**Kick-off: pad-mounted 15 kV switchgear**

Our utility customers need a pad-mounted, dead-front switchgear for underground three-phase loops. It has two 600 A load-break switches for the loop and two 200 A fused taps. We plan 300 a year.

**Ratings:** 14.4 kV, 60 Hz, 95 kV impulse. It must carry and close onto a 14 kA symmetrical fault.

**Site:** outdoors on a concrete pad, in public reach. It must withstand rain, poked wires and prying to IEEE C57.12.28, including that standard's five-sided bolt heads and padlocks. A 90 kg person may stand on the roof. There is no auxiliary supply. No oil or insulating gas is allowed.

**Limits:** 2100 mm wide, 2300 mm deep, 1300 mm high, over everything that sticks out. Mass at most 1000 kg, lifted by four sling legs.

**Fits to:**
- six 600 A dead-break elbows and six 200 A bushing inserts with their elbows, all to IEEE 386
- the customer's earth leads, on NEMA two-hole lugs
- four 5/8-11 anchors on a 1640 x 1630 mm rectangle, 1640 across the width

**Use:**
- One person works each switch by hand, with no more than 250 N at the grip.
- A slow hand must not slow the contacts.
- A switch may stand untouched for years and must then work first time.
- The lineman must see the open break itself, with the live parts still enclosed.
- He changes fuses from outside the live space. Live parts stay covered while he does so, and he can't start until that phase's load elbow is off.

Processes and suppliers are open.

# The design

**What the duty asks**

Three demands shape the unit. With no oil or gas, bare live parts are insulated by air, so distance sets the size. I work to 152 mm from bare live metal to earth and 178 mm between phases, and the impulse test decides. With no supply, the switching energy must come from the lineman's arm. And a stranger may attack the cabinet at any hour.

**Back to back round one live room**

Two switches and two taps make twelve poles. At 260 mm pitch, hinge terminals 78 mm wide stand 182 mm apart. Twelve poles side by side would need 3.1 m, against 2.1 m allowed. Stacking fails too: the fuse panels alone are 880 mm high, which leaves 420 mm of the 1300 for a switch whose blades and terminals need more.

So the switches stand at the rear and the fuses at the front, with a shared live room between two earthed walls. Each end keeps a cable space 362 mm deep behind its own pair of doors. The highest bars pass 152 mm below the roof sheet.

**A break that can be seen**

A vacuum bottle would clear the load current, but its gap is small and hidden, so it would need a second, visible disconnector in series. I choose copper blades in air, in pairs of 40 x 6 mm, that swing 50° out of their jaws. In the rear wall, a polycarbonate window for each switch shows them through an opening of 600 x 160 mm.

The arc needs its own contacts. The blades leave the jaw first, while a probe still holds a sprung tulip and draws out a piston. When the tulip lets go, a spring returns the piston and blows air through the arc. A 56 mm bore and 35 mm stroke sweep 86 cm³. Whether that clears 600 A is for the test.

**Taking the hand out of the switching speed**

A handle fixed to the switch shaft would let a slow hand draw a long arc. Instead the handle turns a 60 mm crank against a coil spring. Past dead centre the spring throws the crank ahead of the hand. The crank runs free for 110°, then drives the shaft through 70°.

At 22.7 N/mm, compressed from 10 to 76 mm, the spring stores 65 J. When the crank meets the shaft, 20° past centre, it gives 1630 N x 25.6 mm = 42 N m before friction, and about 37 after it. I estimate that greased contacts need 23 N m and dry ones 34. That margin is why the spring is no weaker. Elastomer buffers stop the shaft at both ends.

**A fuse that leaves on its own panel**

Fuses fixed inside the live room would mean opening that room to reach them. So each fuse rides on a hinged steel panel that closes an opening in the front wall. Lowering the panel 90° pulls its contact rod off the bus and brings the fuse out. A spring-hinged laminate shutter closes behind it.

A bail hooks the panel to the wall and passes behind the elbow's cable leg. It can't be raised until the elbow is off.

**Bars without crossings**

If both sides ran A-B-C from left to right, the bus bars would have to cross. I mirror one side, so the three bars nest as two U shapes round a straight one. They are 50 x 10 mm aluminium: 600 A over 500 mm² is 1.2 A/mm², and 1.6 beside an M12 hole. The copper leads from the bushings are 50 x 6 mm, at 2.0 A/mm² in the clear bar and 3.0 beside the M16 hole.

The wall round the 600 A bushings is stainless steel 304. Each hole there surrounds a single phase, and magnetic steel would heat.

**Keeping out rain, wire and crowbars**

The rest of the shell is welded from 3 mm mild steel and needs no inner frame. The roof is bolted on from inside, and doors and side covers lock with five-sided bolts and padlocks. The lifting lugs are welded on: a bolt there could be undone from outside, and would leave a threaded hole into a cable space. Baffles stand behind the louvres, and the right door traps a strip on the left one.

The roof is in two halves, in S355, each folded down 32 mm at the seam to make a beam. A 90 kg person at mid-span gives about 900 N x 1732 mm / 4 = 390 N m. With 60 mm of roof sheet counted in, the section modulus is about 2700 mm³ and the stress 145 MPa.

**How three hundred a year are made**

Most of the steel is laser-cut and folded, which needs no dedicated tools at this volume. That asks for constant thickness, bend reliefs and open corners. The sill's louvres are formed on a turret press.

Each unit takes 24 equal post insulators, 7200 a year. That pays for a mould, so they are epoxy gelled under pressure round aluminium inserts. Hinges, paddles and fuse fittings are investment cast. Shafts and arcing contacts are turned. Barriers are routed from GPO-3 laminate.

Fuse units, silencers, shutter hinges, buffers, contact bands and standard fasteners are bought.

**Putting it together**

The walls get their fittings first, then the shell is welded, lifting lugs included, and coated, with its earthing seats masked. The floor comes up from below with its posts. Two of the bus bars, the bushings and the windows follow.

Each switch is built on a bench and lowered in, and its handle spindle goes in through the side pocket and is pinned to the drive. Then come links, the third bus bar, leads and barriers, shutters and fuse panels, earth rods, covers and doors. The roof goes on last, because the switches, bars and barriers enter from above.

**Against the brief**

- **Size:** met, 1876 x 2058 x 1143 mm over lugs and fittings, of the 2100 x 2300 x 1300 allowed.
- **Mass:** to be tested by weighing; I estimate 840 kg.
- **Lifting:** to be tested. A quarter of the weight is 2.1 kN; I allow 2.4 kN a leg for sloping slings. A stiff cabinet may hang on two legs, so lugs and side panels must be worked out and proof-tested for twice that, 4.8 kN.
- **Earth lugs, anchors:** met, with lug holes 44.45 mm apart and anchor holes on 1640 x 1630 mm.
- **Elbows, inserts:** to be tested with the customer's parts; the cones and wells are shaped to IEEE 386.
- **No oil, gas or supply:** met, with breaks in air and springs charged by hand.
- **Hand force:** missed. The torque peaks near 65 N m with friction. A hand centred 90 mm along the grip pulls at (160 + 90) x cos 30° = 217 mm, so it needs 300 N. Even the grip's very end needs 255 N. A weaker spring would use up the margin for dry contacts, and a longer handle needs a larger pocket. So the arm must grow to 220 mm, and the pocket with it: 65 N m / (310 mm x cos 30°) = 242 N. A pocket that is simply made 60 mm longer comes within about 145 mm of the metal insert behind the outer jaw, less than the 152 mm I work to, so its shape has to be worked out. The friction is a guess, so the pull must be measured.
- **Contact speed free of the hand:** met; the shaft stays still until the crank is 20° past centre, and the crank can run 90° ahead of the hand.
- **First-time working after years:** to be tested; the margin over dry contacts is thin, 37 N m against an estimated 34. The friction of aged contacts has to be measured before the contact and drive springs are settled.
- **Impulse:** to be tested. The open blade passes about 160 mm from the jaw's corner, less than the 178 mm I would like. So the blades must swing 58°, not 50°: 236 mm x sin 58° - 20 mm = 180 mm. The linkage for that has to be worked out.
- **600 A breaking, 14 kA, heating:** to be tested. If all of the 14 kA leaves an earth rod by one leg, an M10 thread carries it for only about 0.7 s. So the rods have M12 threads: 0.7 s x (84 / 58)² = 1.5 s.
- **Visible break:** to be tested with cables fitted, as they hang in front of the windows.
- **Live parts covered at a fuse change:** missed. The shutter closes only as the panel comes down, which leaves a gap on the way, and it is light. At 0.3 N m over 175 mm, a push of 1.7 N opens it. The shutter needs a catch that only the returning panel frees. While the panel swings, fixed insulating boards behind the fuse must cover the live parts, slotted only for the contact rod; their room in front of the open blades has to be worked out.
- **Elbow interlock:** to be tested with the elbows in use.
- **Roof load:** to be tested, on the seam and on the flat sheet. Any sag comes off the 152 mm above the bars, so it must be worked out and the roof raised by as much.
- **Rain and tampering:** to be tested.

**A shutter that a finger opens**

None of the changes to shutter, fuse boards, handle, blade swing and roof height is in the model that follows yet. All of them hold up its release.

design.py (build123d, millimetres) builds the pieces and their assembly, and ends with product, the parts list, where each made piece names the folder of its shop programs. Its other words: bodies: what moves as one, the first standing still; joins: how the copies of a body hold; joints: a tree, each at 0 in the pose drawn; stops: copies that meet at the end of a range; loops: pins that close a linkage; followers: pushed along until they touch; springs: their two ends; cables: drawn only; order: each copy with the way it comes from, and how far; show: about six seconds of the product at work; stands: false if it is held, hung or bolted down; mounted: what a wall, door or bench holds; yearly: how many are made in a year; spec: the ratings, loads, sizes and flows of such a product; tools: tool points with their payload; harnesses: wires and cables with their ends, holds and runs, cut to length. Part 1 of 5:

FILE: design.py
"""Pad-mounted 15 kV dead-front switchgear: two 600 A load-break switches at the rear, two 200 A fused taps at the front."""

from math import acos, atan2, cos, degrees, dist, hypot, radians, sin, tan

from build123d import *


RATED_KV = 15

# Cabinet
WIDTH, DEPTH, HEIGHT = 1800, 2030, 1143
HX, HY = WIDTH / 2, DEPTH / 2
SHEET, BEND = 3, 3  # 11 gauge and its inside radius
MID, ROUND = SHEET / 2, SHEET + BEND
THIN_SHEET, STAINLESS_BEND, CORNER_GAP = 2, 4, 0.5
EDGE, ROD_CHAMFER = 0.5, 1  # chamfers
RUNNING, JOURNAL_PLAY, END_PLAY, CLIP_PLAY = 0.1, 0.08, 0.2, 0.05  # clearances of pins and journals, along a shaft, and in a clip's groove
SMALL_STUD, LARGE_STUD = 6, 10  # clinch studs
GASKET, GASKET_IN, FOAM_FREE = 3, 2, 1.5  # closed-cell EPDM as it sits; free, it is half as thick again
SMALL_PIN, LARGE_PIN, PIN_PLAY = 8, 10, 0.2  # clevis pins, and the play of a laser-cut eye
SMALL_EYE, LARGE_EYE = SMALL_PIN + PIN_PLAY, LARGE_PIN + PIN_PLAY
CLEARANCE = {4: 4.2, 6: 6.6, 8: 9, 10: 11, 12: 13.5, 16: 17}  # holes by bolt or rivet
EAVES = HEIGHT - SHEET
JAMB, SILL_TOP, HEADER_Z = 40, 147, 1092
BASE_FLANGE, SILL_FLANGE, TOP_FLANGE, SEAM_FLANGE, LIP = 60, 35, 25, 32, 17
SKIRT, OVERHANG, ROOF_GAP = 38, 4, 2
ROOF_SEAM_L, ROOF_SEAM_H, ROOF_SEAM_LIP = WIDTH - 2 * (SEAM_FLANGE + ROOF_GAP), 32, 28
ROOF_STRIP_W, WALL_SEAL_W, ROOF_STUD_HOLE = 40, 15, 10
LOUVRE_L, LOUVRE_W, LOUVRE_H = 89, 16, 7
LOUVRE_PITCH, LOUVRE_RISE, LOUVRE_Z = 127, 25.4, 70
LOUVRES = [(i * LOUVRE_PITCH, 0, LOUVRE_Z + k * LOUVRE_RISE) for k in (-1, 0, 1) for i in range(-2, 3)]
LUG_Y, LUG_Z, LUG_W, LUG_HEEL, LUG_PAD, LUG_EYE_X, LUG_EYE_T = 24, 1078, 50, 16, 8, 9, 10
LUG_HOLE_Z, LUG_BACK_T = 20, 8

# Doors; y runs inward from their face
DOOR_GAP, MEETING_GAP, HINGE_GAP, DOOR_DEPTH = 4, 6, 5, 28
DOOR_W = HX - JAMB - HINGE_GAP - MEETING_GAP / 2
DOOR_H = HEADER_Z - SILL_TOP - 2 * DOOR_GAP
DOOR_X, DOOR_Z = (DOOR_W + MEETING_GAP) / 2, (HEADER_Z + SILL_TOP) / 2
DOOR_SWING = 105
HINGE_X, HINGE_Y, HINGE_ZS = HX - JAMB - HINGE_GAP / 2, -5, (275, 610, 945)
KNUCKLE_D, KNUCKLE_L = 14, 50
HINGE_PIN, HINGE_PIN_L, HINGE_PIN_SEAT, LEAF_W, LEAF_L = 8, 48, 18, 44, 32
STAY_DOOR_X, STAY_PIN_X, STAY_Y, STAY_Z, STAY_T = 637, 470, 50, 1068, 4
STAY_DROP, STAY_TAB_T = 7, 12

# Door latch
LATCH_X, LATCH_Z, RIM_W, RIM_H, RIM = 140, 679, 188, 196, 12
CUP_DEPTH, CUP_T, BOSS_T = 30, 2, 10
BOSS_Y = CUP_DEPTH - CUP_T - BOSS_T
CAM_Z, CAM_Y, BOLT_DROP, PADDLE_Y = 735, 33, 45, 5
PADDLE_W, PADDLE_L, PADDLE_T, PADDLE_NECK, PADDLE_STEP, FINGER_NOTCH = 100, 117, 5, 13, 31, 24
STAPLE_X, STAPLE_DROP, STAPLE_L, STAPLE_T, STAPLE_SLOT = 29, 47, 42, 4, 7
CAM_PIN_R, CAM_PINS_AT, CAM_STOP_R, CAM_STOP_AT = 35, (135, -45), 68, 218
ROD_Y, ROD_T, ROD_W, ROD_LAP = 36.2, 6, 25, 26
GUIDE_IN, GUIDE_STUD, GUIDE_RIM, ROD_GUIDE_W = 140, 41, 10, 40
BOLT_L, BOLT_NECK, BOLT_TURNS = CAM_Y + SHEET - BOSS_Y, 9, 2 * 360

# Handle pocket in each side
COVER_Y, COVER_Z, COVER_W, COVER_H, COVER_DEPTH, COVER_T = 267.5, 662.5, 265, 155, 10, 2
HATCH_W, HATCH_H = 235, 129
POCKET_W, POCKET_H, POCKET_DEPTH = 247, 170, 52
POCKET_X = HX - SHEET - POCKET_DEPTH
COVER_HINGE_X, COVER_HINGE_Y = HX + COVER_DEPTH + HINGE_GAP / 2, 126
COVER_BOLT_Y, COVER_BOLT_Z, COVER_STAPLE_Y, COVER_STAPLE_Z, COVER_STAPLE_OUT = 352, 618, 205, 690, 15
BOLT_CUP_D, BOLT_CUP_BORE, BOLT_CUP_DEPTH, COVER_BOLT_D = 38, 32, 15, 12
PAWL_LAP, PAWL_SEAT, PAWL_PLAY, PAWL_STOP_R, PAWL_STOP_D, PAWL_STOP_L = 8, 8.5, 0.5, 12, 4, 10
HOOD_Z, PULL_Z, HOOD_Y, HOOD_L = 754, 708, COVER_Y + 15, 224
LANYARD_EYE, LANYARD_OFF = 5, 10
COVER_PIN = 7.94  # 5/16 in drawn bar

# Compartments
WALL_Y, WALL_FLANGE = 650, 55  # door-side face of each equipment wall
INNER_Y, WALL_TOP = WALL_Y - SHEET, EAVES - SHEET
PITCH, BAY_X = 260, 395
POLES = (BAY_X - PITCH, BAY_X, BAY_X + PITCH)
POLE_XS = sorted(side * x for side in (-1, 1) for x in POLES)
BETWEEN_XS = sorted(side * (x + PITCH / 2) for side in (-1, 1) for x in POLES)
FIXING_XS = [side * (x + PITCH / 2) for side in (-1, 1) for x in POLES[::2]]  # roof studs and floor bolts
HEADER_STUD_Y, WALL_STUD_Y, HAND_WAY = 50, 42, 158
FLOOR_Z, FLOOR_T, FLOOR_BOLT_Z = 33, THIN_SHEET, 21.5
DRAIN_Y, DRAIN_D, DRAIN_PITCH = 500, 3, 7
DRAINS = [(i * DRAIN_PITCH, y + k * DRAIN_PITCH) for y in (-DRAIN_Y, DRAIN_Y) for i in (-1, 0, 1) for k in (-1, 0, 1)]
WINDOW_W, WINDOW_H, WINDOW_R, WINDOW_Z, WINDOW_LAP, PANE_T = 600, 160, 10, 615, 28, 6  # level with the blades, between the switch's cross members
PAD_Y, PAD_Z, PAD_W, PAD_T, PAD_ROD = 130, 95, 84, 6, 66
NEMA_X, NEMA_HOLE, NEMA_PITCH = 32, 14.3, 44.45  # NEMA two-hole pad
ANCHOR_IN, ANCHOR_Y, ANCHOR_HOLE = 80, 200, 18  # 5/8-11 anchors
REST_Y, GUIDE_Z, GUIDE_W, PARKING_Z = 115, 90, 70, 810

# Insulators and conductors
POST_H, POST_CIRCLE, INSERT_D, INSERT_H = 165, 50.8, 70, 18
INSERT_THREAD = 10
CAP_R, CAP_H = 41, 23  # the resin round an insert
POST_BOLTS = (-POST_CIRCLE / 2, POST_CIRCLE / 2)
POST_SHEDS, BUSHING_SHEDS, WELL_SHEDS = (38, 18, 6), (46, 19, 7), (42, 18, 7)  # the first one's height, pitch, number
FLANGE_D, FLANGE_ROOT, FLANGE_T, CLAMP_CIRCLE = 96, 64, 12, 111
BUSHING_Z, BUSHING_L, BUSHING_HOLE, BUSHING_ROD = 850, 180, 79.4, 28
COLLAR_D, COLLAR_L, CONE_FOOT, CONE_TIP, CONE_L = 76, 30, 52.1, 39.9, 81  # IEEE 386, 600 A deadbreak (cone D)
WELL_L, WELL_HOLE, WELL_NOSE, WELL_FLOOR, WELL_ROD = 190, 65, 30, 24, 16  # IEEE 386, 200 A bushing well
BAR_W, LEAD_T, LINK_T, BUS_T, PLATE_T, TONGUE_T = 50, 6, 8, 10, 8, 10
BAR_HOLES, BAR_LAP = (20, 60), 80  # bar end 50
BAR_BEND, BAR_CORNER = 1.5, 8  # inside radius in thicknesses; radius at a bar's end
LEAD_TOP, LEAD_SLOPE, LEAD_END, LINK_TOP = 985, 45, 845, 405
BUS_Z, BUS_JOG, BUS_END, BUS_CLIP_T = 243, 48, 22, 4
JAW_POST_Y, BUS_POST_Y, BUS_POST_IN, MIDDLE_BUS_Y = -255, 218, 62, 279
POST_TOP = FLOOR_Z + POST_H

# Fuse panel; y and z are taken from its pivot
PIVOT_OFF, PIVOT_Z, PIVOT_EAR = 20, 195, 26
PIVOT_Y = -WALL_Y - PIVOT_OFF
PANEL_W, PANEL_H, PANEL_FRONT = 170, 880, -14
OPENING_W, OPENING_LOW, OPENING_TOP = 140, 10, 850
CRADLE_Z, WELL_Z, FUSE_Y, FERRULE_D, TRUNNION_Y = 225, 655, 313, 32, 225
TAP_Z, TAP_TIP, TAP_D, TAP_NOSE = 68, 435, 12, 4
BAIL_Y, BAIL_Z, KEEPER_X = -16, 700, 97
CATCH_Z, CATCH_SWING, CATCH_TAIL, CATCH_W, CATCH_BRACKET_W = OPENING_TOP + 3, 16, 22, 17.5, 22
PUSHER_X, PUSHER_Z, PUSHER_L, PUSHER_D = -62, 22, 280, 12
SHUTTER_X, SHUTTER_OFF, SHUTTER_W, SHUTTER_T, SHUTTER_HINGE_Z, SHUTTER_HINGE_L = -95, 7, 175, 3, 432, 720
SHUTTER_KNUCKLES, CURL_D, CURL_L, CURL_PIN, CURL_ROOM = (-260, 260), 13, 100, 6, 8
PORT_Z, PORT_D = 755, 38  # in sight of the fuse's indicator
EARTH_TAB_Y, EARTH_TAB_Z, EARTH_TAB_W = -26, 600, 20  # for the elbow's drain wire
FUSE_LATCH_WIRE, FUSE_LATCH_BEND, FUSE_LATCH_END, FUSE_LATCH_PIVOT, FUSE_LATCH_REACH = 2.5, 4, 7, 10, 62.5
BARRIER_RAIL_Z, BARRIER_RAIL_L, BARRIER_RAIL_HOLES = 590, 760, (-300, 300)
BARRIER_T, BARRIER_GAP, BARRIER_CORNER = 5, 5, 12
CLIP_HOLE, BARRIER_FOOT, BARRIER_LEG, BARRIER_CLIP_L = 24, 25, 36, 50
SHUTTER_SWING = round(degrees(acos((PUSHER_X - PUSHER_D / 2 - SHUTTER_X) / hypot(SHUTTER_W, SHUTTER_OFF)) + atan2(SHUTTER_OFF, SHUTTER_W)), 2)

# Earth bonds
BOND_PAD_W, BOND_PAD_T, BOND_HEEL, BOND_TOE = 25, 12, 20, 60  # heel and toe are taken from the bolt
EARTH_BOLT, RING_R = (10, 16), 11  # crimped rings M10, DIN 46234
TIE_AT, TIE_HOLE = 50, 6  # a cable tie behind each barrel keeps the flexing off the crimp
# Each wire's section in mm2, its diameter, the thickness of its rings, and its length from tie to tie
PANEL_BOND = (70, 13.3, 2, 250)  # takes a flashover on the panel: 14 kA for 1 s
DOOR_BOND = (25, 8.9, 1.5, 340)  # a door faces no live part: 14 kA for 0.1 s
PANEL_BOND_X, PANEL_BOND_Z = -58, 85  # the pads lie equally far above and below the pivot, so that the loop bends without twisting
SIDE_BOND_Y, SIDE_BOND_Z, DOOR_BOND_X, DOOR_BOND_Z = 60, 600, 780, 290  # the loop passes between the open door's edge and the outer fuse panel's swing
PANEL_LOOP, DOOR_LOOP = (60, 0, 0), (720, 50, 510)  # where the slack is led

# Switch
SHAFT_Y, SHAFT_Z, SHAFT_D, JOURNAL_D, STUB_D = 330, 665, 30, 25, 20
FRAME_Y, FRAME_HALF, CHEEK_T, MEMBER_H, MEMBER_DEPTH = 260, 375, 5, 80, 35
CHEEK_FOOT, CHEEK_BOLT_ZS, BUSH_SEAT = 28, (445, 580), 32
TERMINAL_Y = FRAME_Y - POST_H
BLADE_Y, BLADE_Z, PUFFER_Z = TERMINAL_Y - 60, 460, 790
BLADE_W, BLADE_T, BLADE_L, BLADE_HOLE, BLADE_PIVOT = 40, 6, 276, 8.5, 12
PUSHROD_W, PUSHROD_T, TENON_W, TENON_SHORT = 26, 9.5, 30, 0.5
HORN_T = 9.5  # 3/8 in plate, thinner than the tongues, so that the second blade floats on its springs
BLADE_PIN, HORN_BOLTS, PRESS_BOLT, CONTACT_SPRING = 140, (172, 196), 220, 18
END_BARRIER_BOLTS = [(FRAME_Y + 11, z) for z in (520, 732)]
JAW_Z = BLADE_Z + BLADE_L - BLADE_W / 2
PUFFER_BORE, PUFFER_DEPTH, PUFFER_CIRCLE, PISTON_L, PISTON_STROKE = 56, 105, 80, 16, 35
PUFFER_INSERT_D, PUFFER_LINER, VENT_R, VENT_D, INLET_D = 100, 64, 21, 10, 7
FLAP_D, FLAP_T, FLAP_SEAT, FLAP_LIP = 53, 1.5, 20, 2.5
# Angles run from +y toward +z, with the switch closed. The arms then lie nearly in line with the pushrods, so the blades leave their jaws with over four times the shaft's torque.
ARM_R, ARM_AT, SHAFT_SWING = 135, -7.5, 70
BUFFER_R, BUFFER_AT, BUFFER_IN, BUFFER_L, BUFFER_STUD = 90, -60, 27, 33, 8  # at either end a buffer takes up to 45 J, within 7 degrees of overtravel
BUFFER_STUD_L, BUFFER_ARM_W, BUFFER_BRACKET_T = 20, 28, 8
CRANK_R, DEAD_CENTRE, CRANK_SWING, ANCHOR_R = 60, -35, 180, 280
CRANK_AT = DEAD_CENTRE + CRANK_SWING / 2
CHARGE = CRANK_SWING - SHAFT_SWING  # the crank strikes the shaft's disc 20 degrees past centre, where the spring gives 37 N m; greased contacts need 23, dry ones 34
OVERRUN, ARC_AT = CRANK_SWING / 2, 18  # the crank's run ahead of the hand; the shaft's turn when the arcing contacts part
DISC_AT, LEVER_AT, DRIVE_PIN, TRUNNION_PIN = CRANK_AT - CHARGE / 2, CRANK_AT - OVERRUN / 2, 16, 12
CHEEK_X = BAY_X + FRAME_HALF + CHEEK_T
DISC_X, DISC_T, CRANK_X, CRANK_W, LEVER_X, LEVER_L = 777, 8, 800, 25, 813, 29
STUB_IN, CRANK_PIN_L = 10, 44  # the shaft's end in the lever's hub
FLAG_X, FLAG_T, FLAG_ARM_W, FLAG_KNEE, FLAG_TIP, FLAG_W = 840, 2, 40, 81, 114, 164
SIGN_R, SIGN_D, FLAG_WINDOW_AT, FLAG_WINDOW_D = 118, 12, 157, 25
FLAG_AT = FLAG_WINDOW_AT + SHAFT_SWING / 2
SPRING_WIRE, SPRING_D, SPRING_FITTED, SEAT_T, TRUNNION_W = 6.5, 46, 182, 4, 28
SPINDLE_PIN_X, HANDLE_X, HANDLE_L, GRIP_L, HANDLE_SWING = 833, 886, 160, 135, 150


def polar(radius, angle, centre=(0, 0)):
    return centre[0] + radius * cos(radians(angle)), centre[1] + radius * sin(radians(angle))


def bearing(start, end):
    return degrees(atan2(end[1] - start[1], end[0] - start[0]))


SHAFT = (SHAFT_Y, SHAFT_Z)
ARM_PIN, ROD_PIN = polar(ARM_R, ARM_AT, SHAFT), (BLADE_Y, BLADE_Z + BLADE_PIN)
CRANK_PIN, ANCHOR = polar(CRANK_R, CRANK_AT, SHAFT), polar(ANCHOR_R, DEAD_CENTRE, SHAFT)
INLETS = [polar(VENT_R, turn) for turn in range(0, 360, 60)]
FLAG_WINDOW = polar(SIGN_R, FLAG_WINDOW_AT, SHAFT)
BRIDGE_HALF = 58
BRIDGE_BOLTS = [polar(BRIDGE_HALF, DEAD_CENTRE + turn, ANCHOR) for turn in (-90, 90)]
ROD_SHOULDER = dist(CRANK_PIN, ANCHOR) - TRUNNION_W / 2 - 2 * SEAT_T - SPRING_FITTED
CLAMP_STUDS = [polar(CLAMP_CIRCLE / 2, turn) for turn in (90, 210, 330)]
MEMBER_BOLTS = [(22, -18), (22, 18)]
WINDOW_STUDS = [(k * (WINDOW_W + WINDOW_LAP) / 2, up * (WINDOW_H + WINDOW_LAP) / 2) for k in (-1, 0, 1) for up in (-1, 1)]
WALL_RIVETS, SHUTTER_RIVETS = ([(u, v) for v in (-330, 0, 330)] for u in (-20, 32))
HINGE_AXIS, STAY_EYE = (HINGE_X, HINGE_Y), (STAY_DOOR_X, STAY_Y)
STAY_REACH = dist(polar(dist(HINGE_AXIS, STAY_EYE), bearing(HINGE_AXIS, STAY_EYE) + DOOR_SWING, HINGE_AXIS), (STAY_PIN_X, STAY_Y))
UPPER_PIN, LOWER_PIN = (polar(CAM_PIN_R, turn, (LATCH_X, CAM_Z)) for turn in CAM_PINS_AT)


# ---------------------------------------------------------------- features

PLANES = {"x": Plane.YZ, "y": Plane.XZ, "z": Plane.XY}
X, Y, Z = Vector(1, 0, 0), Vector(0, 1, 0), Vector(0, 0, 1)
WAYS = {"x": X, "y": Y, "z": Z}


def boss(sketch, along, start, end, mode=Mode.ADD):
    """Extrudes a sketch along an axis. It is drawn in (y, z) for x, (x, z) for y and (x, y) for z."""
    extrude(Pos(WAYS[along] * min(start, end)) * (PLANES[along] * sketch), amount=abs(end - start), dir=WAYS[along], mode=mode)


def cut(sketch, along, start, end):
    boss(sketch, along, start, end, Mode.SUBTRACT)


def rounds(diameter, *centres):
    with BuildSketch() as sketch:
        with Locations(*(centres or [(0, 0)])):
            Circle(diameter / 2)
    return sketch.sketch


def rect(width, height, *centres, r=0):
    with BuildSketch() as sketch:
        with Locations(*(centres or [(0, 0)])):
            RectangleRounded(width, height, r) if r else Rectangle(width, height)
    return sketch.sketch


def span(u0, u1, v0, v1, r=0):
    return rect(abs(u1 - u0), abs(v1 - v0), ((u0 + u1) / 2, (v0 + v1) / 2), r=r)


def flats(across):
    """What two flats take off a round."""
    return rect(10, 40, (-across / 2 - 5, 0), (across / 2 + 5, 0))


def slot(start, end, width):
    with BuildSketch() as sketch:
        SlotCenterPoint(((start[0] + end[0]) / 2, (start[1] + end[1]) / 2), end, width)
    return sketch.sketch


def arc_slot(radius, start, sweep, width):
    with BuildSketch() as sketch:
        with BuildLine(mode=Mode.PRIVATE):
            path = CenterArc((0, 0), radius, start, sweep)
        SlotArc(path, width)
    return sketch.sketch


def outline(*corners):
    """A polygon; a third number rounds that corner."""
    with BuildSketch() as sketch:
        Polygon(*(corner[:2] for corner in corners), align=None)
        for radius in sorted({corner[2] for corner in corners if len(corner) == 3}):
            spots = [corner[:2] for corner in corners if corner[2:] == (radius,)]
            fillet([vertex for vertex in sketch.vertices() if any(dist((vertex.X, vertex.Y), spot) < 0.001 for spot in spots)], radius)
    return sketch.sketch


def both_sides(half):
    """A run of points from the middle outward, with its mirror image before it."""
    return [*[(-u, *rest) for u, *rest in half[::-1]], *half]


def folded(*line, t=SHEET, r=BEND):
    """The section of a folded strip about its centre line, with inside radius r."""
    with BuildSketch() as sketch:
        with BuildLine():
            FilletPolyline(*line, radius=r + t / 2)
        trace(line_width=t)
    return sketch.sketch


def lathe(*profile, mode=Mode.ADD):
    """Revolves (radius, z) corners about z."""
    revolve(Plane.XZ * outline(*profile), Axis.Z, mode=mode)


def chamfered_end(radius, z, edge=EDGE):
    """Corners of a turned end that looks away from z = 0, from its side to the axis."""
    return [(radius, z - edge if z > 0 else z + edge), (radius - edge, z), (0, z)]


def inside_corners(piece):
    normals = {}
    for face in piece.faces():
        for edge in face.edges():
            normals.setdefault(edge, []).append(face.normal_at(edge @ 0.5))
    return [edge for edge, (a, *others) in normals.items() if any(a.dot(b) < 0.9 and piece.part.is_inside(edge @ 0.5 + (a - b) * 0.05) for b in others)]


def pan(width, height, depth, t=SHEET, z=0, closed=True):
    """A sheet with four flanges toward +y; its outer face is y = 0. Closed corners overlap and are left a hair open."""
    w, h, bend = width / 2, height / 2, 2 * t
    boss(folded((t / 2 - w, depth), (t / 2 - w, t / 2), (w - t / 2, t / 2), (w - t / 2, depth), t=t, r=t), "z", z - h + bend, z + h - bend)
    boss(folded((depth, z - h + t / 2), (t / 2, z - h + t / 2), (t / 2, z + h - t / 2), (depth, z + h - t / 2), t=t, r=t), "x", bend - w, w - bend)
    if closed:
        boss(rect(t, height, (t / 2 - w, z), (w - t / 2, z)), "y", bend, depth)
        boss(rect(width - 2 * (t + CORNER_GAP), t, (0, z - h + t / 2), (0, z + h - t / 2)), "y", bend, depth)


def hole_rims(piece, diameter):
    return piece.edges().filter_by(GeomType.CIRCLE).filter_by(lambda edge: edge.is_closed and abs(2 * edge.radius - diameter) < 0.001)


def bent_rod(diameter, radius, *line, edge=ROD_CHAMFER):
    with BuildPart() as piece:
        with BuildLine() as path:
            FilletPolyline(*line, radius=radius)
        with BuildSketch(Plane(Vector(line[0]), z_dir=Vector(line[1]) - Vector(line[0]))):
            Circle(diameter / 2)
        sweep(path=path.wire())
        if edge:
            chamfer([face.edge() for face in piece.faces().filter_by(GeomType.PLANE)], edge)
    return piece.part


def other_hand(part):
    with BuildPart() as piece:
        mirror(part, Plane.YZ)
    return piece.part


def ring(outside, bore, height):
    with BuildPart() as piece:
        boss(rounds(outside), "z", 0, height)
        cut(rounds(bore), "z", 0, height)
    return piece.part


# ---------------------------------------------------------------- standard parts

HEXAGON = {6: (10, 4, 5.2), 8: (13, 5.3, 6.8), 10: (16, 6.4, 8.4), 12: (18, 7.5, 10.8), 16: (24, 10, 14.8)}  # across flats, head, nut
FLANGE_BOLT = (8, 20)
WASHER = {10: (20, 10.5, 2), 16: (30, 17, 3)}
DISC_SPRING = {10: (23, 10.5, 2.5), 12: (29, 13, 3), 16: (39, 17, 4)}  # DIN 6796, pressed flat
PIVOT_SPRING, PIVOT_SPRING_SET = (25, 12.2, 0.7), 1.3  # DIN 2093 C 25, 1.6 high when free; the lock nut sets it to 400 N
EARTH_WASHERS = WASHER[EARTH_BOLT[0]][2] + DISC_SPRING[EARTH_BOLT[0]][2]
PLUG_RIM, PLUG_FACE, PLUG_WALL, PLUG_L, PLUG_BARB, PLUG_SLIT = 2.5, 2, 1, 6, 0.4, 3
CIRCLIP = {8: (14, 7, 0.9), 10: (16, 8, 1)}  # DIN 6799 by pin: outside, groove, thickness
THREAD_PITCH = {6: 1, 8: 1.25, 10: 1.5, 12: 1.75, 16: 2}


def threaded_end(d, shoulder, tip, pitch=None):
    """Corners of a male thread: a relief of two pitches at the shoulder, and a chamfer at the tip."""
    pitch, way = pitch or THREAD_PITCH[d], 1 if tip > shoulder else -1
    deep, relief = round(0.7 * pitch, 1), shoulder + way * round(2 * pitch, 1)
    return [(d / 2 - deep, shoulder), (d / 2 - deep, relief), (d / 2, relief), (d / 2, tip - way * deep), (d / 2 - deep, tip)]


def hexagon(across, corners=6):
    with BuildSketch() as sketch:
        RegularPolygon(across / 2, corners, major_radius=False)
    return sketch.sketch


def make_bolt(size, length):
    with BuildPart() as piece:
        boss(hexagon(HEXAGON[size][0]), "z", 0, HEXAGON[size][1])
        boss(rounds(size), "z", -length, 0)
    return piece.part


def make_flange_bolt():
    """Its flange spreads the load on a barrier's laminate."""
    flange, flange_t, head = 18, 1.6, 8.1  # DIN 6921
    with BuildPart() as piece:
        add(make_bolt(*FLANGE_BOLT))
        boss(rounds(flange), "z", 0, flange_t)
        boss(hexagon(HEXAGON[FLANGE_BOLT[0]][0]), "z", 0, head)
    return piece.part


def make_nut(size, locking=False):
    across, _, height = HEXAGON[size]
    with BuildPart() as piece:
        boss(hexagon(across), "z", 0, height)
        if locking:
            boss(rounds(0.85 * across), "z", height, height + 0.3 * size)
        cut(rounds(size), "z", 0, 2 * height)
    return piece.part


def make_stud(size, length):
    with BuildPart() as piece:
        boss(rounds(size), "z", 0, length)
    return piece.part


def make_set_screw():
    length, key, key_depth = 10, 4, 3.9  # ISO 4026
    with BuildPart() as piece:
        boss(rounds(SET_SCREW), "z", -length, 0)
        cut(hexagon(key), "z", -key_depth, 0)
    return piece.part


def make_rivet():
    shank, rim, grip, shoulder, crown = 2, 3.5, 5, 1.8, 2.4  # a 4 mm rivet as it is set
    with BuildPart() as piece:
        lathe((0, crown), (shank, shoulder), (rim, 0), (shank, 0), (shank, -grip), (rim, -grip), (shank, -grip - shoulder), (0, -grip - crown))
    return piece.part


def make_pivot_spring():
    outside, bore, thick = PIVOT_SPRING
    top = PIVOT_SPRING_SET
    with BuildPart() as piece:
        lathe((outside / 2 - thick, 0), (outside / 2, 0), (outside / 2, thick), (bore / 2 + thick, top), (bore / 2, top), (bore / 2, top - thick))
    return piece.part


def make_earth_bolt():
    """A disc spring and a plain washer are captive under its head; the washer bears on z = 0."""
    size, length = EARTH_BOLT
    washer, _, washer_t = WASHER[size]
    with BuildPart() as piece:
        with Locations((0, 0, EARTH_WASHERS)):
            add(make_bolt(size, length))
        boss(rounds(washer), "z", 0, washer_t)
        boss(rounds(DISC_SPRING[size][0]), "z", washer_t, EARTH_WASHERS)
    return piece.part


def window_plug(hole):
    """A clear cap whose barbs snap behind the sheet; its rim bears on z = 0."""
    r, bore = hole / 2, hole / 2 - PLUG_WALL
    with BuildPart() as piece:
        lathe((0, PLUG_FACE), (r + PLUG_RIM, PLUG_FACE, 1), (r + PLUG_RIM, 0), (r, 0), (r, -SHEET), (r + PLUG_BARB, -SHEET), (r - PLUG_BARB, -PLUG_L), (bore, -PLUG_L), (bore, 0), (0, 0))
        cut(rect(PLUG_SLIT, 2 * hole) + rect(2 * hole, PLUG_SLIT), "z", -PLUG_L, 0)
    return piece.part


def make_viewing_port():
    return window_plug(PORT_D)


def make_flag_window():
    return window_plug(FLAG_WINDOW_D)


def make_spring_pin():
    return ring(SPINDLE_PIN, 0.6 * SPINDLE_PIN, HUB_D)


def make_pawl_stop():
    return ring(PAWL_STOP_D, 0.6 * PAWL_STOP_D, PAWL_STOP_L)


def make_circlip(pin):
    outside, groove, thick = CIRCLIP[pin]
    with BuildPart() as piece:
        add(ring(outside, groove, thick))
        cut(span(0, outside, -0.3 * groove, 0.3 * groove), "z", 0, thick)
    return piece.part


def clevis_pin(size, grip):
    """The head bears on z = 0; the clip's groove begins at the grip."""
    _, groove, thick = CIRCLIP[size]
    head, head_t, tail = size / 2 + 2, 2, 2.5
    r, far = (size - RUNNING) / 2, -grip - thick - CLIP_PLAY
    with BuildPart() as piece:
        lathe((0, head_t), (head - EDGE, head_t), (head, head_t - EDGE), (head, 0), (r, 0), (r, -grip), (groove / 2, -grip), (groove / 2, far), (r, far), *chamfered_end(r, far - tail))
    return piece.part


PINS = {"Short pin": (SMALL_PIN, 7.3), "Cam pin": (SMALL_PIN, 9.3), "Long pin": (LARGE_PIN, 22.3), "Cross pin": (SMALL_PIN, 36.3), "Grip pin": (SMALL_PIN, 19.9)}  # diameter, grip


def make_short_pin():
    return clevis_pin(*PINS["Short pin"])


def make_cam_pin():
    return clevis_pin(*PINS["Cam pin"])


def make_long_pin():
    return clevis_pin(*PINS["Long pin"])


def make_cross_pin():
    return clevis_pin(*PINS["Cross pin"])


def make_grip_pin():
    return clevis_pin(*PINS["Grip pin"])


# ---------------------------------------------------------------- shell

FLOOR_POSTS = [(x, JAW_POST_Y) for x in POLE_XS] + [(side * (x - BUS_POST_IN), BUS_POST_Y) for side in (-1, 1) for x in POLES[1:]]
RAIL_HOLES = sorted((x, v) for x, _ in FLOOR_POSTS for v in POST_BOLTS)
BAY_W = HX - SHEET - MID  # between divider and side
EARTH_ROD, EARTH_BEND, EARTH_TAIL, EARTH_REACH, EARTH_THREAD = 12, 20, 20, 60, 35  # one M12 leg carries 14 kA for 1.5 s
EARTH_SPAN = BAY_W - 2 * PAD_ROD


def side_panel(way):
    """Half of the right side, from the seam toward -y or +y, with its door jamb."""
    end, low, top = way * (HY - MID), GASKET + MID, EAVES - MID
    flange_end, hatch_r = HY - 36, 6
    with BuildPart() as piece:
        boss(folded((-SEAM_FLANGE, way * MID), (-MID, way * MID), (-MID, end), (MID - JAMB, end), (MID - JAMB, way * (HY - DOOR_DEPTH - SHEET))), "z", GASKET, EAVES - SHEET)
        for z in (GASKET, EAVES):  # bend reliefs
            cut(span(way * ROUND, way * (flange_end + SHEET), z - ROUND - MID, z + ROUND + MID), "x", -SHEET, 0)
        boss(folded((-BASE_FLANGE, low), (-MID, low), (-MID, top), (-TOP_FLANGE, top)), "y", way * (ROUND + SHEET), way * flange_end)
        if way > 0:
            cut(rect(HATCH_W, HATCH_H, (COVER_Y, COVER_Z), r=hatch_r), "x", -SHEET, 0)
            cut(rect(SHEET + PIN_PLAY, LEAF_W + PIN_PLAY, (COVER_HINGE_Y + HINGE_GAP / 2 - MID, COVER_Z - KNUCKLE_L / 2)), "x", -SHEET, 0)
    return piece.part


def make_front_right_side():
    return side_panel(-1)


def make_front_left_side():
    return other_hand(side_panel(-1))


def make_rear_right_side():
    return side_panel(1)


def make_rear_left_side():
    return other_hand(side_panel(1))


def louvre_hood(y, mode, lip=0):
    """All the louvres' hoods over the plane y, open downward, with their lips broken by so much."""
    with BuildPart() as hood:
        boss(outline((y, LOUVRE_W / 2), (y - LOUVRE_H, -LOUVRE_W / 2), (y, -LOUVRE_W / 2)), "x", -LOUVRE_L / 2, LOUVRE_L / 2)
        boss(outline((-LOUVRE_L / 2, y), (LOUVRE_H - LOUVRE_L / 2, y - LOUVRE_H), (LOUVRE_L / 2 - LOUVRE_H, y - LOUVRE_H), (LOUVRE_L / 2, y)), "z", -LOUVRE_W, LOUVRE_W, Mode.INTERSECT)
        if lip:
            chamfer([edge for edge in hood.edges().group_by(Axis.Z)[0] if edge.center().Y < y - lip], lip)
    with Locations(*LOUVRES):
        add(hood.part, mode=mode)


def cross_rail(low, top, *section):
    """A folded section between the jambs; the ends of its web, from low to top, are turned in to lie against them."""
    x = HX - JAMB
    with BuildPart() as piece:
        boss(folded(*section), "x", ROUND - x, x - ROUND)
        boss(folded((MID - x, DOOR_DEPTH), (MID - x, MID), (x - MID, MID), (x - MID, DOOR_DEPTH)), "z", low + ROUND - MID, top - ROUND + MID)
    return piece.part


def plain_sill():
    low, top, back = GASKET + MID, SILL_TOP - MID, DOOR_DEPTH + MID
    return cross_rail(low, top, (SILL_FLANGE, low), (MID, low), (MID, top), (back, top), (back, SILL_TOP + LIP))


def louvred_sill(lip=0):
    with BuildPart() as piece:
        add(plain_sill())
        louvre_hood(0, Mode.ADD, lip)
        louvre_hood(SHEET, Mode.SUBTRACT)
    return piece.part


def make_sill():
    return louvred_sill(EDGE)


def make_louvre_baffle():
    """Keeps a wire from being pushed in through the louvres."""
    length, toe, back, height = 640, 8, 26, 122
    with BuildPart() as piece:
        boss(folded((toe, MID), (back, MID), (back, height)), "x", -length / 2, length / 2)
    return piece.part


def make_header():
    back, top, flange = DOOR_DEPTH + MID, EAVES - SHEET - HEADER_Z - MID, HEADER_STUD_Y + 15
    with BuildPart() as piece:
        add(cross_rail(MID, top, (back, -LIP), (back, MID), (MID, MID), (MID, top), (flange, top)))
        cut(rounds(ROOF_STUD_HOLE, *[(x, HEADER_STUD_Y) for x in FIXING_XS]), "z", top - MID, top + MID)
    return piece.part


def folded_roof():
    """The front half; its origin is the middle of the seam, on top. The seam is folded to a channel, which carries a man from side to side."""
    x, y, seam, inner = HX + OVERHANG, -HY - OVERHANG, -ROOF_GAP / 2, ROOF_SEAM_L / 2
    with BuildPart() as piece:
        boss(folded((MID - x, -SKIRT), (MID - x, -MID), (x - MID, -MID), (x - MID, -SKIRT)), "y", y + ROUND, seam)
        cut(span(-inner - SHEET, inner + SHEET, seam - ROUND - MID, seam), "z", -SHEET, 0)
        boss(folded((-HY / 2, -MID), (seam - MID, -MID), (seam - MID, MID - ROOF_SEAM_H), (seam - ROOF_SEAM_LIP, MID - ROOF_SEAM_H)), "x", -inner, inner)
        boss(folded((y + MID, -SKIRT), (y + MID, -MID), (-HY / 2, -MID)), "x", ROUND - x, x - ROUND)
        boss(span(SHEET + CORNER_GAP - x, x - SHEET - CORNER_GAP, -SKIRT, -ROUND), "y", y, y + SHEET)
        for side in (-1, 1):
            boss(span(y, y + ROUND, -SKIRT, -ROUND), "x", side * x, side * (x - SHEET))
    return piece.part


def skirt_edges(roof):
    """The cut edges that a hand meets: the skirt's foot and its corners, on the outside."""
    below = roof.edges().filter_by_position(Axis.Z, -SKIRT - EDGE, -SKIRT / 2).filter_by_position(Axis.Y, -DEPTH, -ROUND)
    return [edge for edge in below if max(abs(edge.center().X) - HX, -edge.center().Y - HY) > OVERHANG - EDGE]


def make_roof():
    with BuildPart() as piece:
        add(folded_roof())
        chamfer(skirt_edges(piece), EDGE)
    return piece.part


def make_seam_seal():
    with BuildPart() as piece:
        Box(ROOF_SEAM_L, FOAM_FREE * ROOF_GAP, ROOF_SEAM_H - ROUND)
    return piece.part


def make_seam_caulk():
    """Fills the bend reliefs and the butt joint from the end of the seam's seal to the eaves, so that rain in the seam can't run in."""
    inner, relief = ROOF_SEAM_L / 2, ROOF_GAP / 2 + ROUND + MID
    with BuildPart() as piece:
        boss(span(inner, inner + SHEET, -relief, relief), "z", -ROUND - MID, 0)
        cut(span(HX - SEAM_FLANGE, HX, -SHEET, SHEET), "z", -ROUND - MID, -2 * SHEET)
        boss(folded((inner, -MID), (HX + OVERHANG - MID, -MID), (HX + OVERHANG - MID, -SKIRT)), "y", -ROOF_GAP / 2, ROOF_GAP / 2)
    return piece.part


def make_roof_strip():
    """Carries the roof's studs, so that no fastening shows outside."""
    length, stud = WIDTH - 2 * (TOP_FLANGE + 1), 8
    with BuildPart() as piece:
        boss(rect(length, ROOF_STRIP_W), "z", 0, SHEET)
        cut(rounds(stud, *[(x, 0) for x in FIXING_XS]), "z", 0, SHEET)
    return piece.part


def make_wall_seal():
    """Lies beside the roof strip, which is bolted hard on the wall and so sets the squeeze."""
    with BuildPart() as piece:
        boss(rect(WIDTH - 2 * TOP_FLANGE, WALL_SEAL_W), "z", 0, FOAM_FREE * GASKET)
    return piece.part


def make_side_gasket():
    with BuildPart() as piece:
        boss(rect(BASE_FLANGE - GASKET_IN, DEPTH - 2 * GASKET_IN), "z", 0, FOAM_FREE * GASKET)
    return piece.part


def make_end_gasket():
    with BuildPart() as piece:
        boss(span(BASE_FLANGE - HX, HX - BASE_FLANGE, GASKET_IN, SILL_FLANGE), "z", 0, FOAM_FREE * GASKET)
    return piece.part


def make_lifting_lug():
    """A pad with a shackle eye, welded on all round, so that no hole leads into the cabinet."""
    toe, eye_w, eye_h, eye_r = 34, 44, 38, 21
    hole, corner, blend = 18, 4, 2
    faces = LUG_EYE_X - LUG_EYE_T / 2, LUG_EYE_X + LUG_EYE_T / 2
    with BuildPart() as piece:
        boss(span(-LUG_HEEL, toe, -LUG_W / 2, LUG_W / 2, r=corner), "z", 0, LUG_PAD)
        boss(outline(*both_sides([(eye_w / 2, LUG_PAD / 2), (eye_w / 2, eye_h, eye_r)])), "x", *faces)
        fillet(inside_corners(piece), blend)
        cut(rounds(hole, (0, LUG_HOLE_Z)), "x", *faces)
    return piece.part


def make_lug_pad():
    """Stiffens the side panel behind a lifting lug."""
    toe, corner = 44, 3
    with BuildPart() as piece:
        boss(span(-LUG_HEEL, toe, -LUG_W / 2, LUG_W / 2, r=corner), "z", 0, LUG_BACK_T)
    return piece.part


def make_anchor_plate():
    inward, outward, width, thick, corner = 28, 70, 60, 6, 6
    with BuildPart() as piece:
        boss(span(-inward, outward, -width / 2, width / 2, r=corner), "z", 0, thick)
        cut(rounds(ANCHOR_HOLE), "z", 0, thick)
    return piece.part


def equipment_wall():
    """y = 0 is the live side; the flanges point to the doors."""
    low, top = GASKET + SHEET, WALL_TOP
    pan(WIDTH - 2 * SHEET, top - low, WALL_FLANGE, z=(top + low) / 2, closed=False)
    cut(rounds(ROOF_STUD_HOLE, *[(x, WALL_STUD_Y) for x in FIXING_XS]), "z", top - SHEET, top)
    cut(rounds(CLEARANCE[6], *[(x, FLOOR_BOLT_Z) for x in FIXING_XS]), "y", 0, SHEET)


def make_fuse_wall():
    with BuildPart() as piece:
        equipment_wall()
        cut(rect(OPENING_W, OPENING_TOP - OPENING_LOW, *[(x, PIVOT_Z + (OPENING_TOP + OPENING_LOW) / 2) for x in POLE_XS], r=3), "y", 0, SHEET)
        cut(rounds(CLEARANCE[4], *[(x - SHUTTER_X - u, PIVOT_Z + SHUTTER_HINGE_Z + v) for x in POLE_XS for u, v in WALL_RIVETS]), "y", 0, SHEET)
    return piece.part


def make_switch_wall():
    with BuildPart() as piece:
        equipment_wall()
        cut(rounds(BUSHING_HOLE, *[(x, BUSHING_Z) for x in POLE_XS]), "y", 0, SHEET)
        cut(rounds(LARGE_STUD, *[(x + u, BUSHING_Z - v) for x in POLE_XS for u, v in CLAMP_STUDS]), "y", 0, SHEET)
        for side in (-1, 1):
            cut(rounds(SMALL_STUD, *[(side * BAY_X + u, WINDOW_Z + v) for u, v in WINDOW_STUDS]), "y", 0, SHEET)
            cut(rect(WINDOW_W, WINDOW_H, (side * BAY_X, WINDOW_Z), r=WINDOW_R), "y", 0, SHEET)
            cut(rounds(CLEARANCE[10], *[(side * BAY_X + k * (FRAME_HALF - CHEEK_FOOT), z) for k in (-1, 1) for z in CHEEK_BOLT_ZS]), "y", 0, SHEET)
            cut(rounds(CLEARANCE[10], *[(side * (POLES[0] + PITCH / 2) + u, BUS_Z) for u in POST_BOLTS]), "y", 0, SHEET)
    return piece.part


def make_divider():
    behind_doors, flange = 80, 25
    with BuildPart() as piece:
        boss(folded((0, HY - WALL_Y), (0, behind_doors), (flange, behind_doors)), "z", GASKET + SHEET + ROUND, WALL_TOP - ROUND)
    return piece.part


def folded_floor():
    with BuildPart() as piece:
        pan(WIDTH - 2 * BASE_FLANGE - 2, 2 * INNER_Y, FLOOR_Z - GASKET, t=FLOOR_T)
        cut(rounds(CLEARANCE[10], *[(x, y + v) for x, y in FLOOR_POSTS for v in POST_BOLTS]), "y", 0, FLOOR_T)
        cut(rounds(CLEARANCE[6], *[(x, FLOOR_Z - FLOOR_BOLT_Z) for x in FIXING_XS]), "z", -INNER_Y, INNER_Y)
        cut(rounds(DRAIN_D, *DRAINS), "y", 0, FLOOR_T)  # screened drains
    return piece.part


def make_floor():
    """The drains' rims are broken on the underside."""
    with BuildPart() as piece:
        add(folded_floor())
        chamfer(hole_rims(piece, DRAIN_D).group_by(Axis.Y)[-1], EDGE)
    return piece.part


def folded_floor_rail():
    length, width, depth = 1660, 100, 24
    with BuildPart() as piece:
        boss(folded(*both_sides([(width / 2, -MID), (width / 2, -depth)])), "x", -length / 2, length / 2)
        cut(rounds(CLEARANCE[10], *RAIL_HOLES), "z", -SHEET, 0)
    return piece.part


def make_floor_rail():
    """One rail serves both rows of posts, so some holes stay open; their rims are broken on the underside."""
    with BuildPart() as piece:
        add(folded_floor_rail())
        chamfer(hole_rims(piece, CLEARANCE[10]).group_by(Axis.Z)[0], EDGE)
    return piece.part


def make_panel_rest():
    width, depth = 44, 30
    with BuildPart() as piece:
        pan(BAY_W, width, depth, closed=False)
    return piece.part


def make_earth_pad():
    with BuildPart() as piece:
        boss(span(0, PAD_W, -PAD_W / 2, PAD_W / 2), "y", 0, PAD_T)
        cut(rounds(NEMA_HOLE, (NEMA_X, -NEMA_PITCH / 2), (NEMA_X, NEMA_PITCH / 2)), "y", 0, PAD_T)
        cut(rounds(CLEARANCE[EARTH_ROD], (PAD_ROD, 0)), "y", 0, PAD_T)
    return piece.part


def make_earth_rod():
    x = EARTH_SPAN / 2
    return bent_rod(EARTH_ROD, EARTH_BEND, (-x, EARTH_TAIL, 0), (-x, -EARTH_REACH, 0), (x, -EARTH_REACH, 0), (x, EARTH_TAIL, 0))


def bond_pad_blank():
    """It is welded on by its back, or by its square heel."""
    corner = 3
    with BuildPart() as piece:
        boss(span(-BOND_HEEL, BOND_TOE, -BOND_PAD_W / 2, BOND_PAD_W / 2), "z", 0, BOND_PAD_T)
        fillet(piece.edges().filter_by(Axis.Z).group_by(Axis.X)[-1], corner)
    return piece.part


def make_bond_pad():
    """A bare seat for an earth bond's ring; the wire leaves along x, and its tie passes through the cross hole."""
    with BuildPart() as piece:
        add(bond_pad_blank())
        cut(rounds(EARTH_BOLT[0]), "z", 0, BOND_PAD_T)
        cut(rounds(TIE_HOLE, (TIE_AT, BOND_PAD_T / 2)), "y", -BOND_PAD_W / 2, BOND_PAD_W / 2)
    return piece.part


def make_cable_guide():
    """Holds a load cable to one side of the panel's swing."""
    foot, reach, hook, width, bend = 45, 170, 70, 30, 8
    with BuildPart() as piece:
        boss(folded((foot, -MID), (0, -MID), (0, -reach), (GUIDE_W, -reach), (GUIDE_W, hook - reach), r=bend), "z", -width / 2, width / 2)
    return piece.part


def make_parking_stand():
    """Takes the foot of a stand-off bushing."""
    width, stand_off, foot, ramp, top = 74, 18, -75, (-48, -36), 40
    slot_w, mouth_w, mouth_z = 38, 50, 22
    with BuildPart() as piece:
        boss(folded((-MID, foot), (-MID, ramp[0]), (-stand_off, ramp[1]), (-stand_off, top), r=STAINLESS_BEND), "x", -width / 2, width / 2)
        cut(slot((0, 0), (0, 2 * top), slot_w), "y", -stand_off - SHEET, SHEET - stand_off)
        cut(outline(*both_sides([(slot_w / 2, mouth_z), (mouth_w / 2, top)])), "y", -stand_off - SHEET, SHEET - stand_off)
    return piece.part


def window_blank(thick):
    corner, stud_hole = 8, 8  # the pane has room to grow
    boss(rect(WINDOW_W + 2 * WINDOW_LAP, WINDOW_H + 2 * WINDOW_LAP, r=corner), "y", 0, thick)
    cut(rounds(stud_hole, *WINDOW_STUDS), "y", 0, thick)


def make_window():
    with BuildPart() as piece:
        window_blank(PANE_T)
    return piece.part


def make_window_frame():
    with BuildPart() as piece:
        window_blank(SHEET)
        cut(rect(WINDOW_W, WINDOW_H, r=WINDOW_R), "y", 0, SHEET)
    return piece.part


# ---------------------------------------------------------------- doors and latch

CUP_W, CUP_H = RIM_W - 2 * (RIM - CUP_T), RIM_H - 2 * (RIM - CUP_T)
STAY_PIN_HEX, STAY_PIN_HEAD, STAY_PIN_SHOULDER, STAY_PIN_NECK, STAY_PIN_THREAD = 22, 4, 16, 10, (8, STAY_DROP, STAY_DROP + STAY_TAB_T + 1)
COLLAR_Y, LATCH_SHAFT_D, LATCH_HEAD_H, LATCH_COLLAR = BOSS_Y - WASHER[16][2], 16, 17, 2
HEAD_FLATS, CAM_FLATS, CAM_SEAT, PADDLE_HUB = 14, 12, COLLAR_Y - CAM_Y, 36
PADDLE_EAR, PADDLE_HEEL, SHROUD_D, SHROUD_BORE, PADDLE_SLOT_L = 14, 8, 34, 26, 34
LATCH_HEAD_D, LATCH_COLLAR_D = 22, 30
LATCH_THREAD = (10, CAM_SEAT - SHEET + END_PLAY, CAM_SEAT - 19)
PENTAGON, BOLT_COLLAR_D, BOLT_COLLAR, BOLT_HEAD_H = 18.5, 30, 3, 15  # five-sided head, IEEE C57.12.28
SECURITY_THREAD, BOLT_TRAVEL = (12, 0, -BOLT_L), BOLT_TURNS / 360 * THREAD_PITCH[12]


def make_left_door():
    with BuildPart() as piece:
        pan(DOOR_W, DOOR_H, DOOR_DEPTH)
    return piece.part


def make_right_door():
    with BuildPart() as piece:
        pan(DOOR_W, DOOR_H, DOOR_DEPTH)
        cut(rect(CUP_W + PIN_PLAY, CUP_H + PIN_PLAY, (LATCH_X - DOOR_X, LATCH_Z - DOOR_Z)), "y", 0, SHEET)
    return piece.part


def make_overlap_strip():
    width, corner = 50, 3
    with BuildPart() as piece:
        boss(rect(width, DOOR_H - 2 * LIP, r=corner), "y", 0, SHEET)
    return piece.part


def make_hinge_half():
    corner, blend = 2, 0.8
    with BuildPart() as piece:
        Cylinder(KNUCKLE_D / 2, KNUCKLE_L)
        chamfer(piece.edges().filter_by(GeomType.CIRCLE), EDGE)
        boss(span(0, LEAF_L, -LEAF_W / 2, LEAF_W / 2, r=corner), "x", HINGE_GAP / 2 - SHEET, HINGE_GAP / 2)
        fillet([edge for edge in piece.edges().filter_by(Axis.Z) if HINGE_PIN / 2 < edge.center().Y < KNUCKLE_D / 2], blend)
        Hole(HINGE_PIN / 2)
    return piece.part


def make_hinge_pin():
    """Knurled and tight in the lower knuckle, free in the upper."""
    interference, step, nose = 0.03, 1, 2
    tight, free, half = (HINGE_PIN + interference) / 2, (HINGE_PIN - RUNNING) / 2, HINGE_PIN_L / 2
    with BuildPart() as piece:
        lathe(*chamfered_end(tight, -half)[::-1], (tight, HINGE_PIN_SEAT - half), (free, HINGE_PIN_SEAT + step - half), (free, half - nose), (free - nose / 2, half), (0, half))
    return piece.part

def make_door_stay():
    """At full opening the round end of its slot drops over the shoulder of the stay pin."""
    width, tail, slot_w, catch = 26, 3, STAY_PIN_NECK + 2 * PIN_PLAY, STAY_PIN_SHOULDER + 0.5
    end = STAY_REACH + (STAY_PIN_NECK - catch) / 2
    with BuildPart() as piece:
        boss(slot((0, 0), (end + tail, 0), width), "z", 0, STAY_T)
        cut(rounds(SMALL_EYE), "z", 0, STAY_T)
        cut(slot((STAY_DOOR_X - STAY_PIN_X - STAY_PIN_NECK, 0), (end, 0), slot_w), "z", 0, STAY_T)
        cut(rounds(catch, (end, 0)), "z", 0, STAY_T)
    return piece.part


def make_stay_bracket():
    width, leg, rim = 30, 32, 13
    with BuildPart() as piece:
        boss(folded((SHEET + MID, -leg), (SHEET + MID, -MID), (STAY_Y + rim, -MID)), "x", -width / 2, width / 2)
        cut(rounds(SMALL_EYE, (0, STAY_Y)), "z", -SHEET, 0)
    return piece.part


def make_stay_tab():
    width, rim = 50, 15
    with BuildPart() as piece:
        boss(span(-width / 2, width / 2, DOOR_DEPTH + SHEET - STAY_Y, rim), "z", 0, STAY_TAB_T)
        cut(rounds(STAY_PIN_THREAD[0]), "z", 0, STAY_TAB_T)
    return piece.part


def make_stay_pin():
    """The stay slides on z = 0."""
    shoulder, neck = STAY_PIN_SHOULDER / 2, STAY_PIN_NECK / 2
    with BuildPart() as piece:
        lathe((0, -STAY_T), (shoulder, -STAY_T), (shoulder, 0), (neck, 0), (neck, STAY_DROP), *threaded_end(*STAY_PIN_THREAD), (0, STAY_PIN_THREAD[2]))
        boss(hexagon(STAY_PIN_HEX), "z", -STAY_T - STAY_PIN_HEAD, -STAY_T)
    return piece.part


def make_latch_pocket():
    with BuildPart() as piece:
        pan(CUP_W, CUP_H, CUP_DEPTH, t=CUP_T)
        shaft = (0, CAM_Z - LATCH_Z)
        cut(rounds(LATCH_SHAFT_D + 0.5, shaft), "y", 0, CUP_T)
        cut(rounds(CLEARANCE[12], polar(BOLT_DROP, -90, shaft)), "y", 0, CUP_T)
        cut(rounds(SMALL_EYE, polar(CAM_STOP_R, 180 - CAM_STOP_AT, shaft)), "y", 0, CUP_T)
    return piece.part


def make_pocket_rim():
    with BuildPart() as piece:
        boss(rect(RIM_W, RIM_H, r=4), "y", -CUP_T, 0)
        cut(rect(RIM_W - 2 * RIM, RIM_H - 2 * RIM, r=2), "y", -CUP_T, 0)
    return piece.part


def make_latch_boss():
    """Bearing of the latch shaft and nut of the security bolt."""
    width = 36
    with BuildPart() as piece:
        boss(slot((0, 0), (0, -BOLT_DROP), width), "y", 0, BOSS_T)
        cut(rounds(LATCH_SHAFT_D), "y", 0, BOSS_T)
        cut(rounds(SECURITY_THREAD[0], (0, -BOLT_DROP)), "y", 0, BOSS_T)
    return piece.part


def make_latch_shaft():
    """z points out of the door; the collar bears on z = 0."""
    r, head, collar = (LATCH_SHAFT_D - RUNNING) / 2, LATCH_HEAD_D / 2, LATCH_COLLAR_D / 2
    with BuildPart() as piece:
        lathe(*chamfered_end(head, LATCH_HEAD_H, ROD_CHAMFER)[::-1], (head, LATCH_COLLAR), (collar, LATCH_COLLAR), (collar, 0), (r, 0), (r, LATCH_THREAD[1]), *threaded_end(*LATCH_THREAD), (0, LATCH_THREAD[2]))
        cut(flats(HEAD_FLATS), "z", LATCH_COLLAR, LATCH_HEAD_H)
        cut(flats(CAM_FLATS), "z", CAM_SEAT - SHEET, CAM_SEAT)
        cut(rounds(SMALL_PIN, (0, COLLAR_Y - PADDLE_Y)), "x", -HEAD_FLATS, HEAD_FLATS)
    return piece.part


def paddle_casting():
    """A notch on its left lets a finger behind it."""
    hub, half, ear = PADDLE_HUB / 2, PADDLE_W / 2, PADDLE_EAR / 2
    notch, shroud = FINGER_NOTCH - half, BOSS_Y - BOLT_COLLAR - PADDLE_Y
    with BuildPart() as piece:
        boss(outline((-hub, 0), (-hub, -PADDLE_NECK, 3), (-half, -PADDLE_NECK, 4), (-half, -PADDLE_STEP, 4), (notch, -PADDLE_STEP, 10), (notch, -PADDLE_L, 4),
                     (half, -PADDLE_L, 4), (half, -PADDLE_NECK, 4), (hub, -PADDLE_NECK, 3), (hub, 0)), "y", -PADDLE_T / 2, PADDLE_T / 2)
        boss(outline((-ear, -ear, 3), (ear, -ear, 3), (ear, PADDLE_HEEL, 7.5), (-ear, PADDLE_HEEL)), "x", -hub, hub)
        boss(rounds(SHROUD_D, (0, -BOLT_DROP)), "y", 0, shroud)
        fillet(inside_corners(piece), 1.2)
        cut(rect(HEAD_FLATS + 2 * PIN_PLAY, LATCH_COLLAR_D, r=1), "y", -ear, ear)
        cut(rounds(SHROUD_BORE, (0, -BOLT_DROP)), "y", -ear, shroud)
        cut(rect(STAPLE_SLOT, PADDLE_SLOT_L, (STAPLE_X, -STAPLE_DROP - 1), r=2), "y", -ear, ear)
    return piece.part


def make_paddle():
    """Folds flat only over a seated security bolt; its heels stop it square to the door."""
    with BuildPart() as piece:
        add(paddle_casting())
        cut(rounds(SMALL_PIN), "x", -PADDLE_HUB, PADDLE_HUB)
    return piece.part


def security_head():
    boss(rounds(BOLT_COLLAR_D), "z", 0, BOLT_COLLAR)
    boss(hexagon(PENTAGON, corners=5), "z", BOLT_COLLAR, BOLT_HEAD_H)


def make_security_bolt():
    """Its thread blocks the cam; backed out, its neck lies in the cam's slot, and a clip keeps it captive."""
    _, groove, thick = CIRCLIP[LARGE_PIN]
    neck, near, tail = BOLT_NECK / 2, -BOLT_L - BOLT_TRAVEL, 2
    far = near - thick - CLIP_PLAY
    with BuildPart() as piece:
        lathe((0, 0), *threaded_end(*SECURITY_THREAD), (neck, -BOLT_L), (neck, near), (groove / 2, near), (groove / 2, far), (neck, far), *chamfered_end(neck, far - tail))
        security_head()
    return piece.part


def staple(length):
    width, nose, shackle, rim = 24, 11, 12, 4.5
    with BuildPart() as piece:
        boss(outline(*both_sides([(width / 2, 0), (width / 2, length, nose)])), "x", -STAPLE_T / 2, STAPLE_T / 2)
        cut(rounds(shackle, (0, length - rim - shackle / 2)), "x", -STAPLE_T, STAPLE_T)
    return piece.part
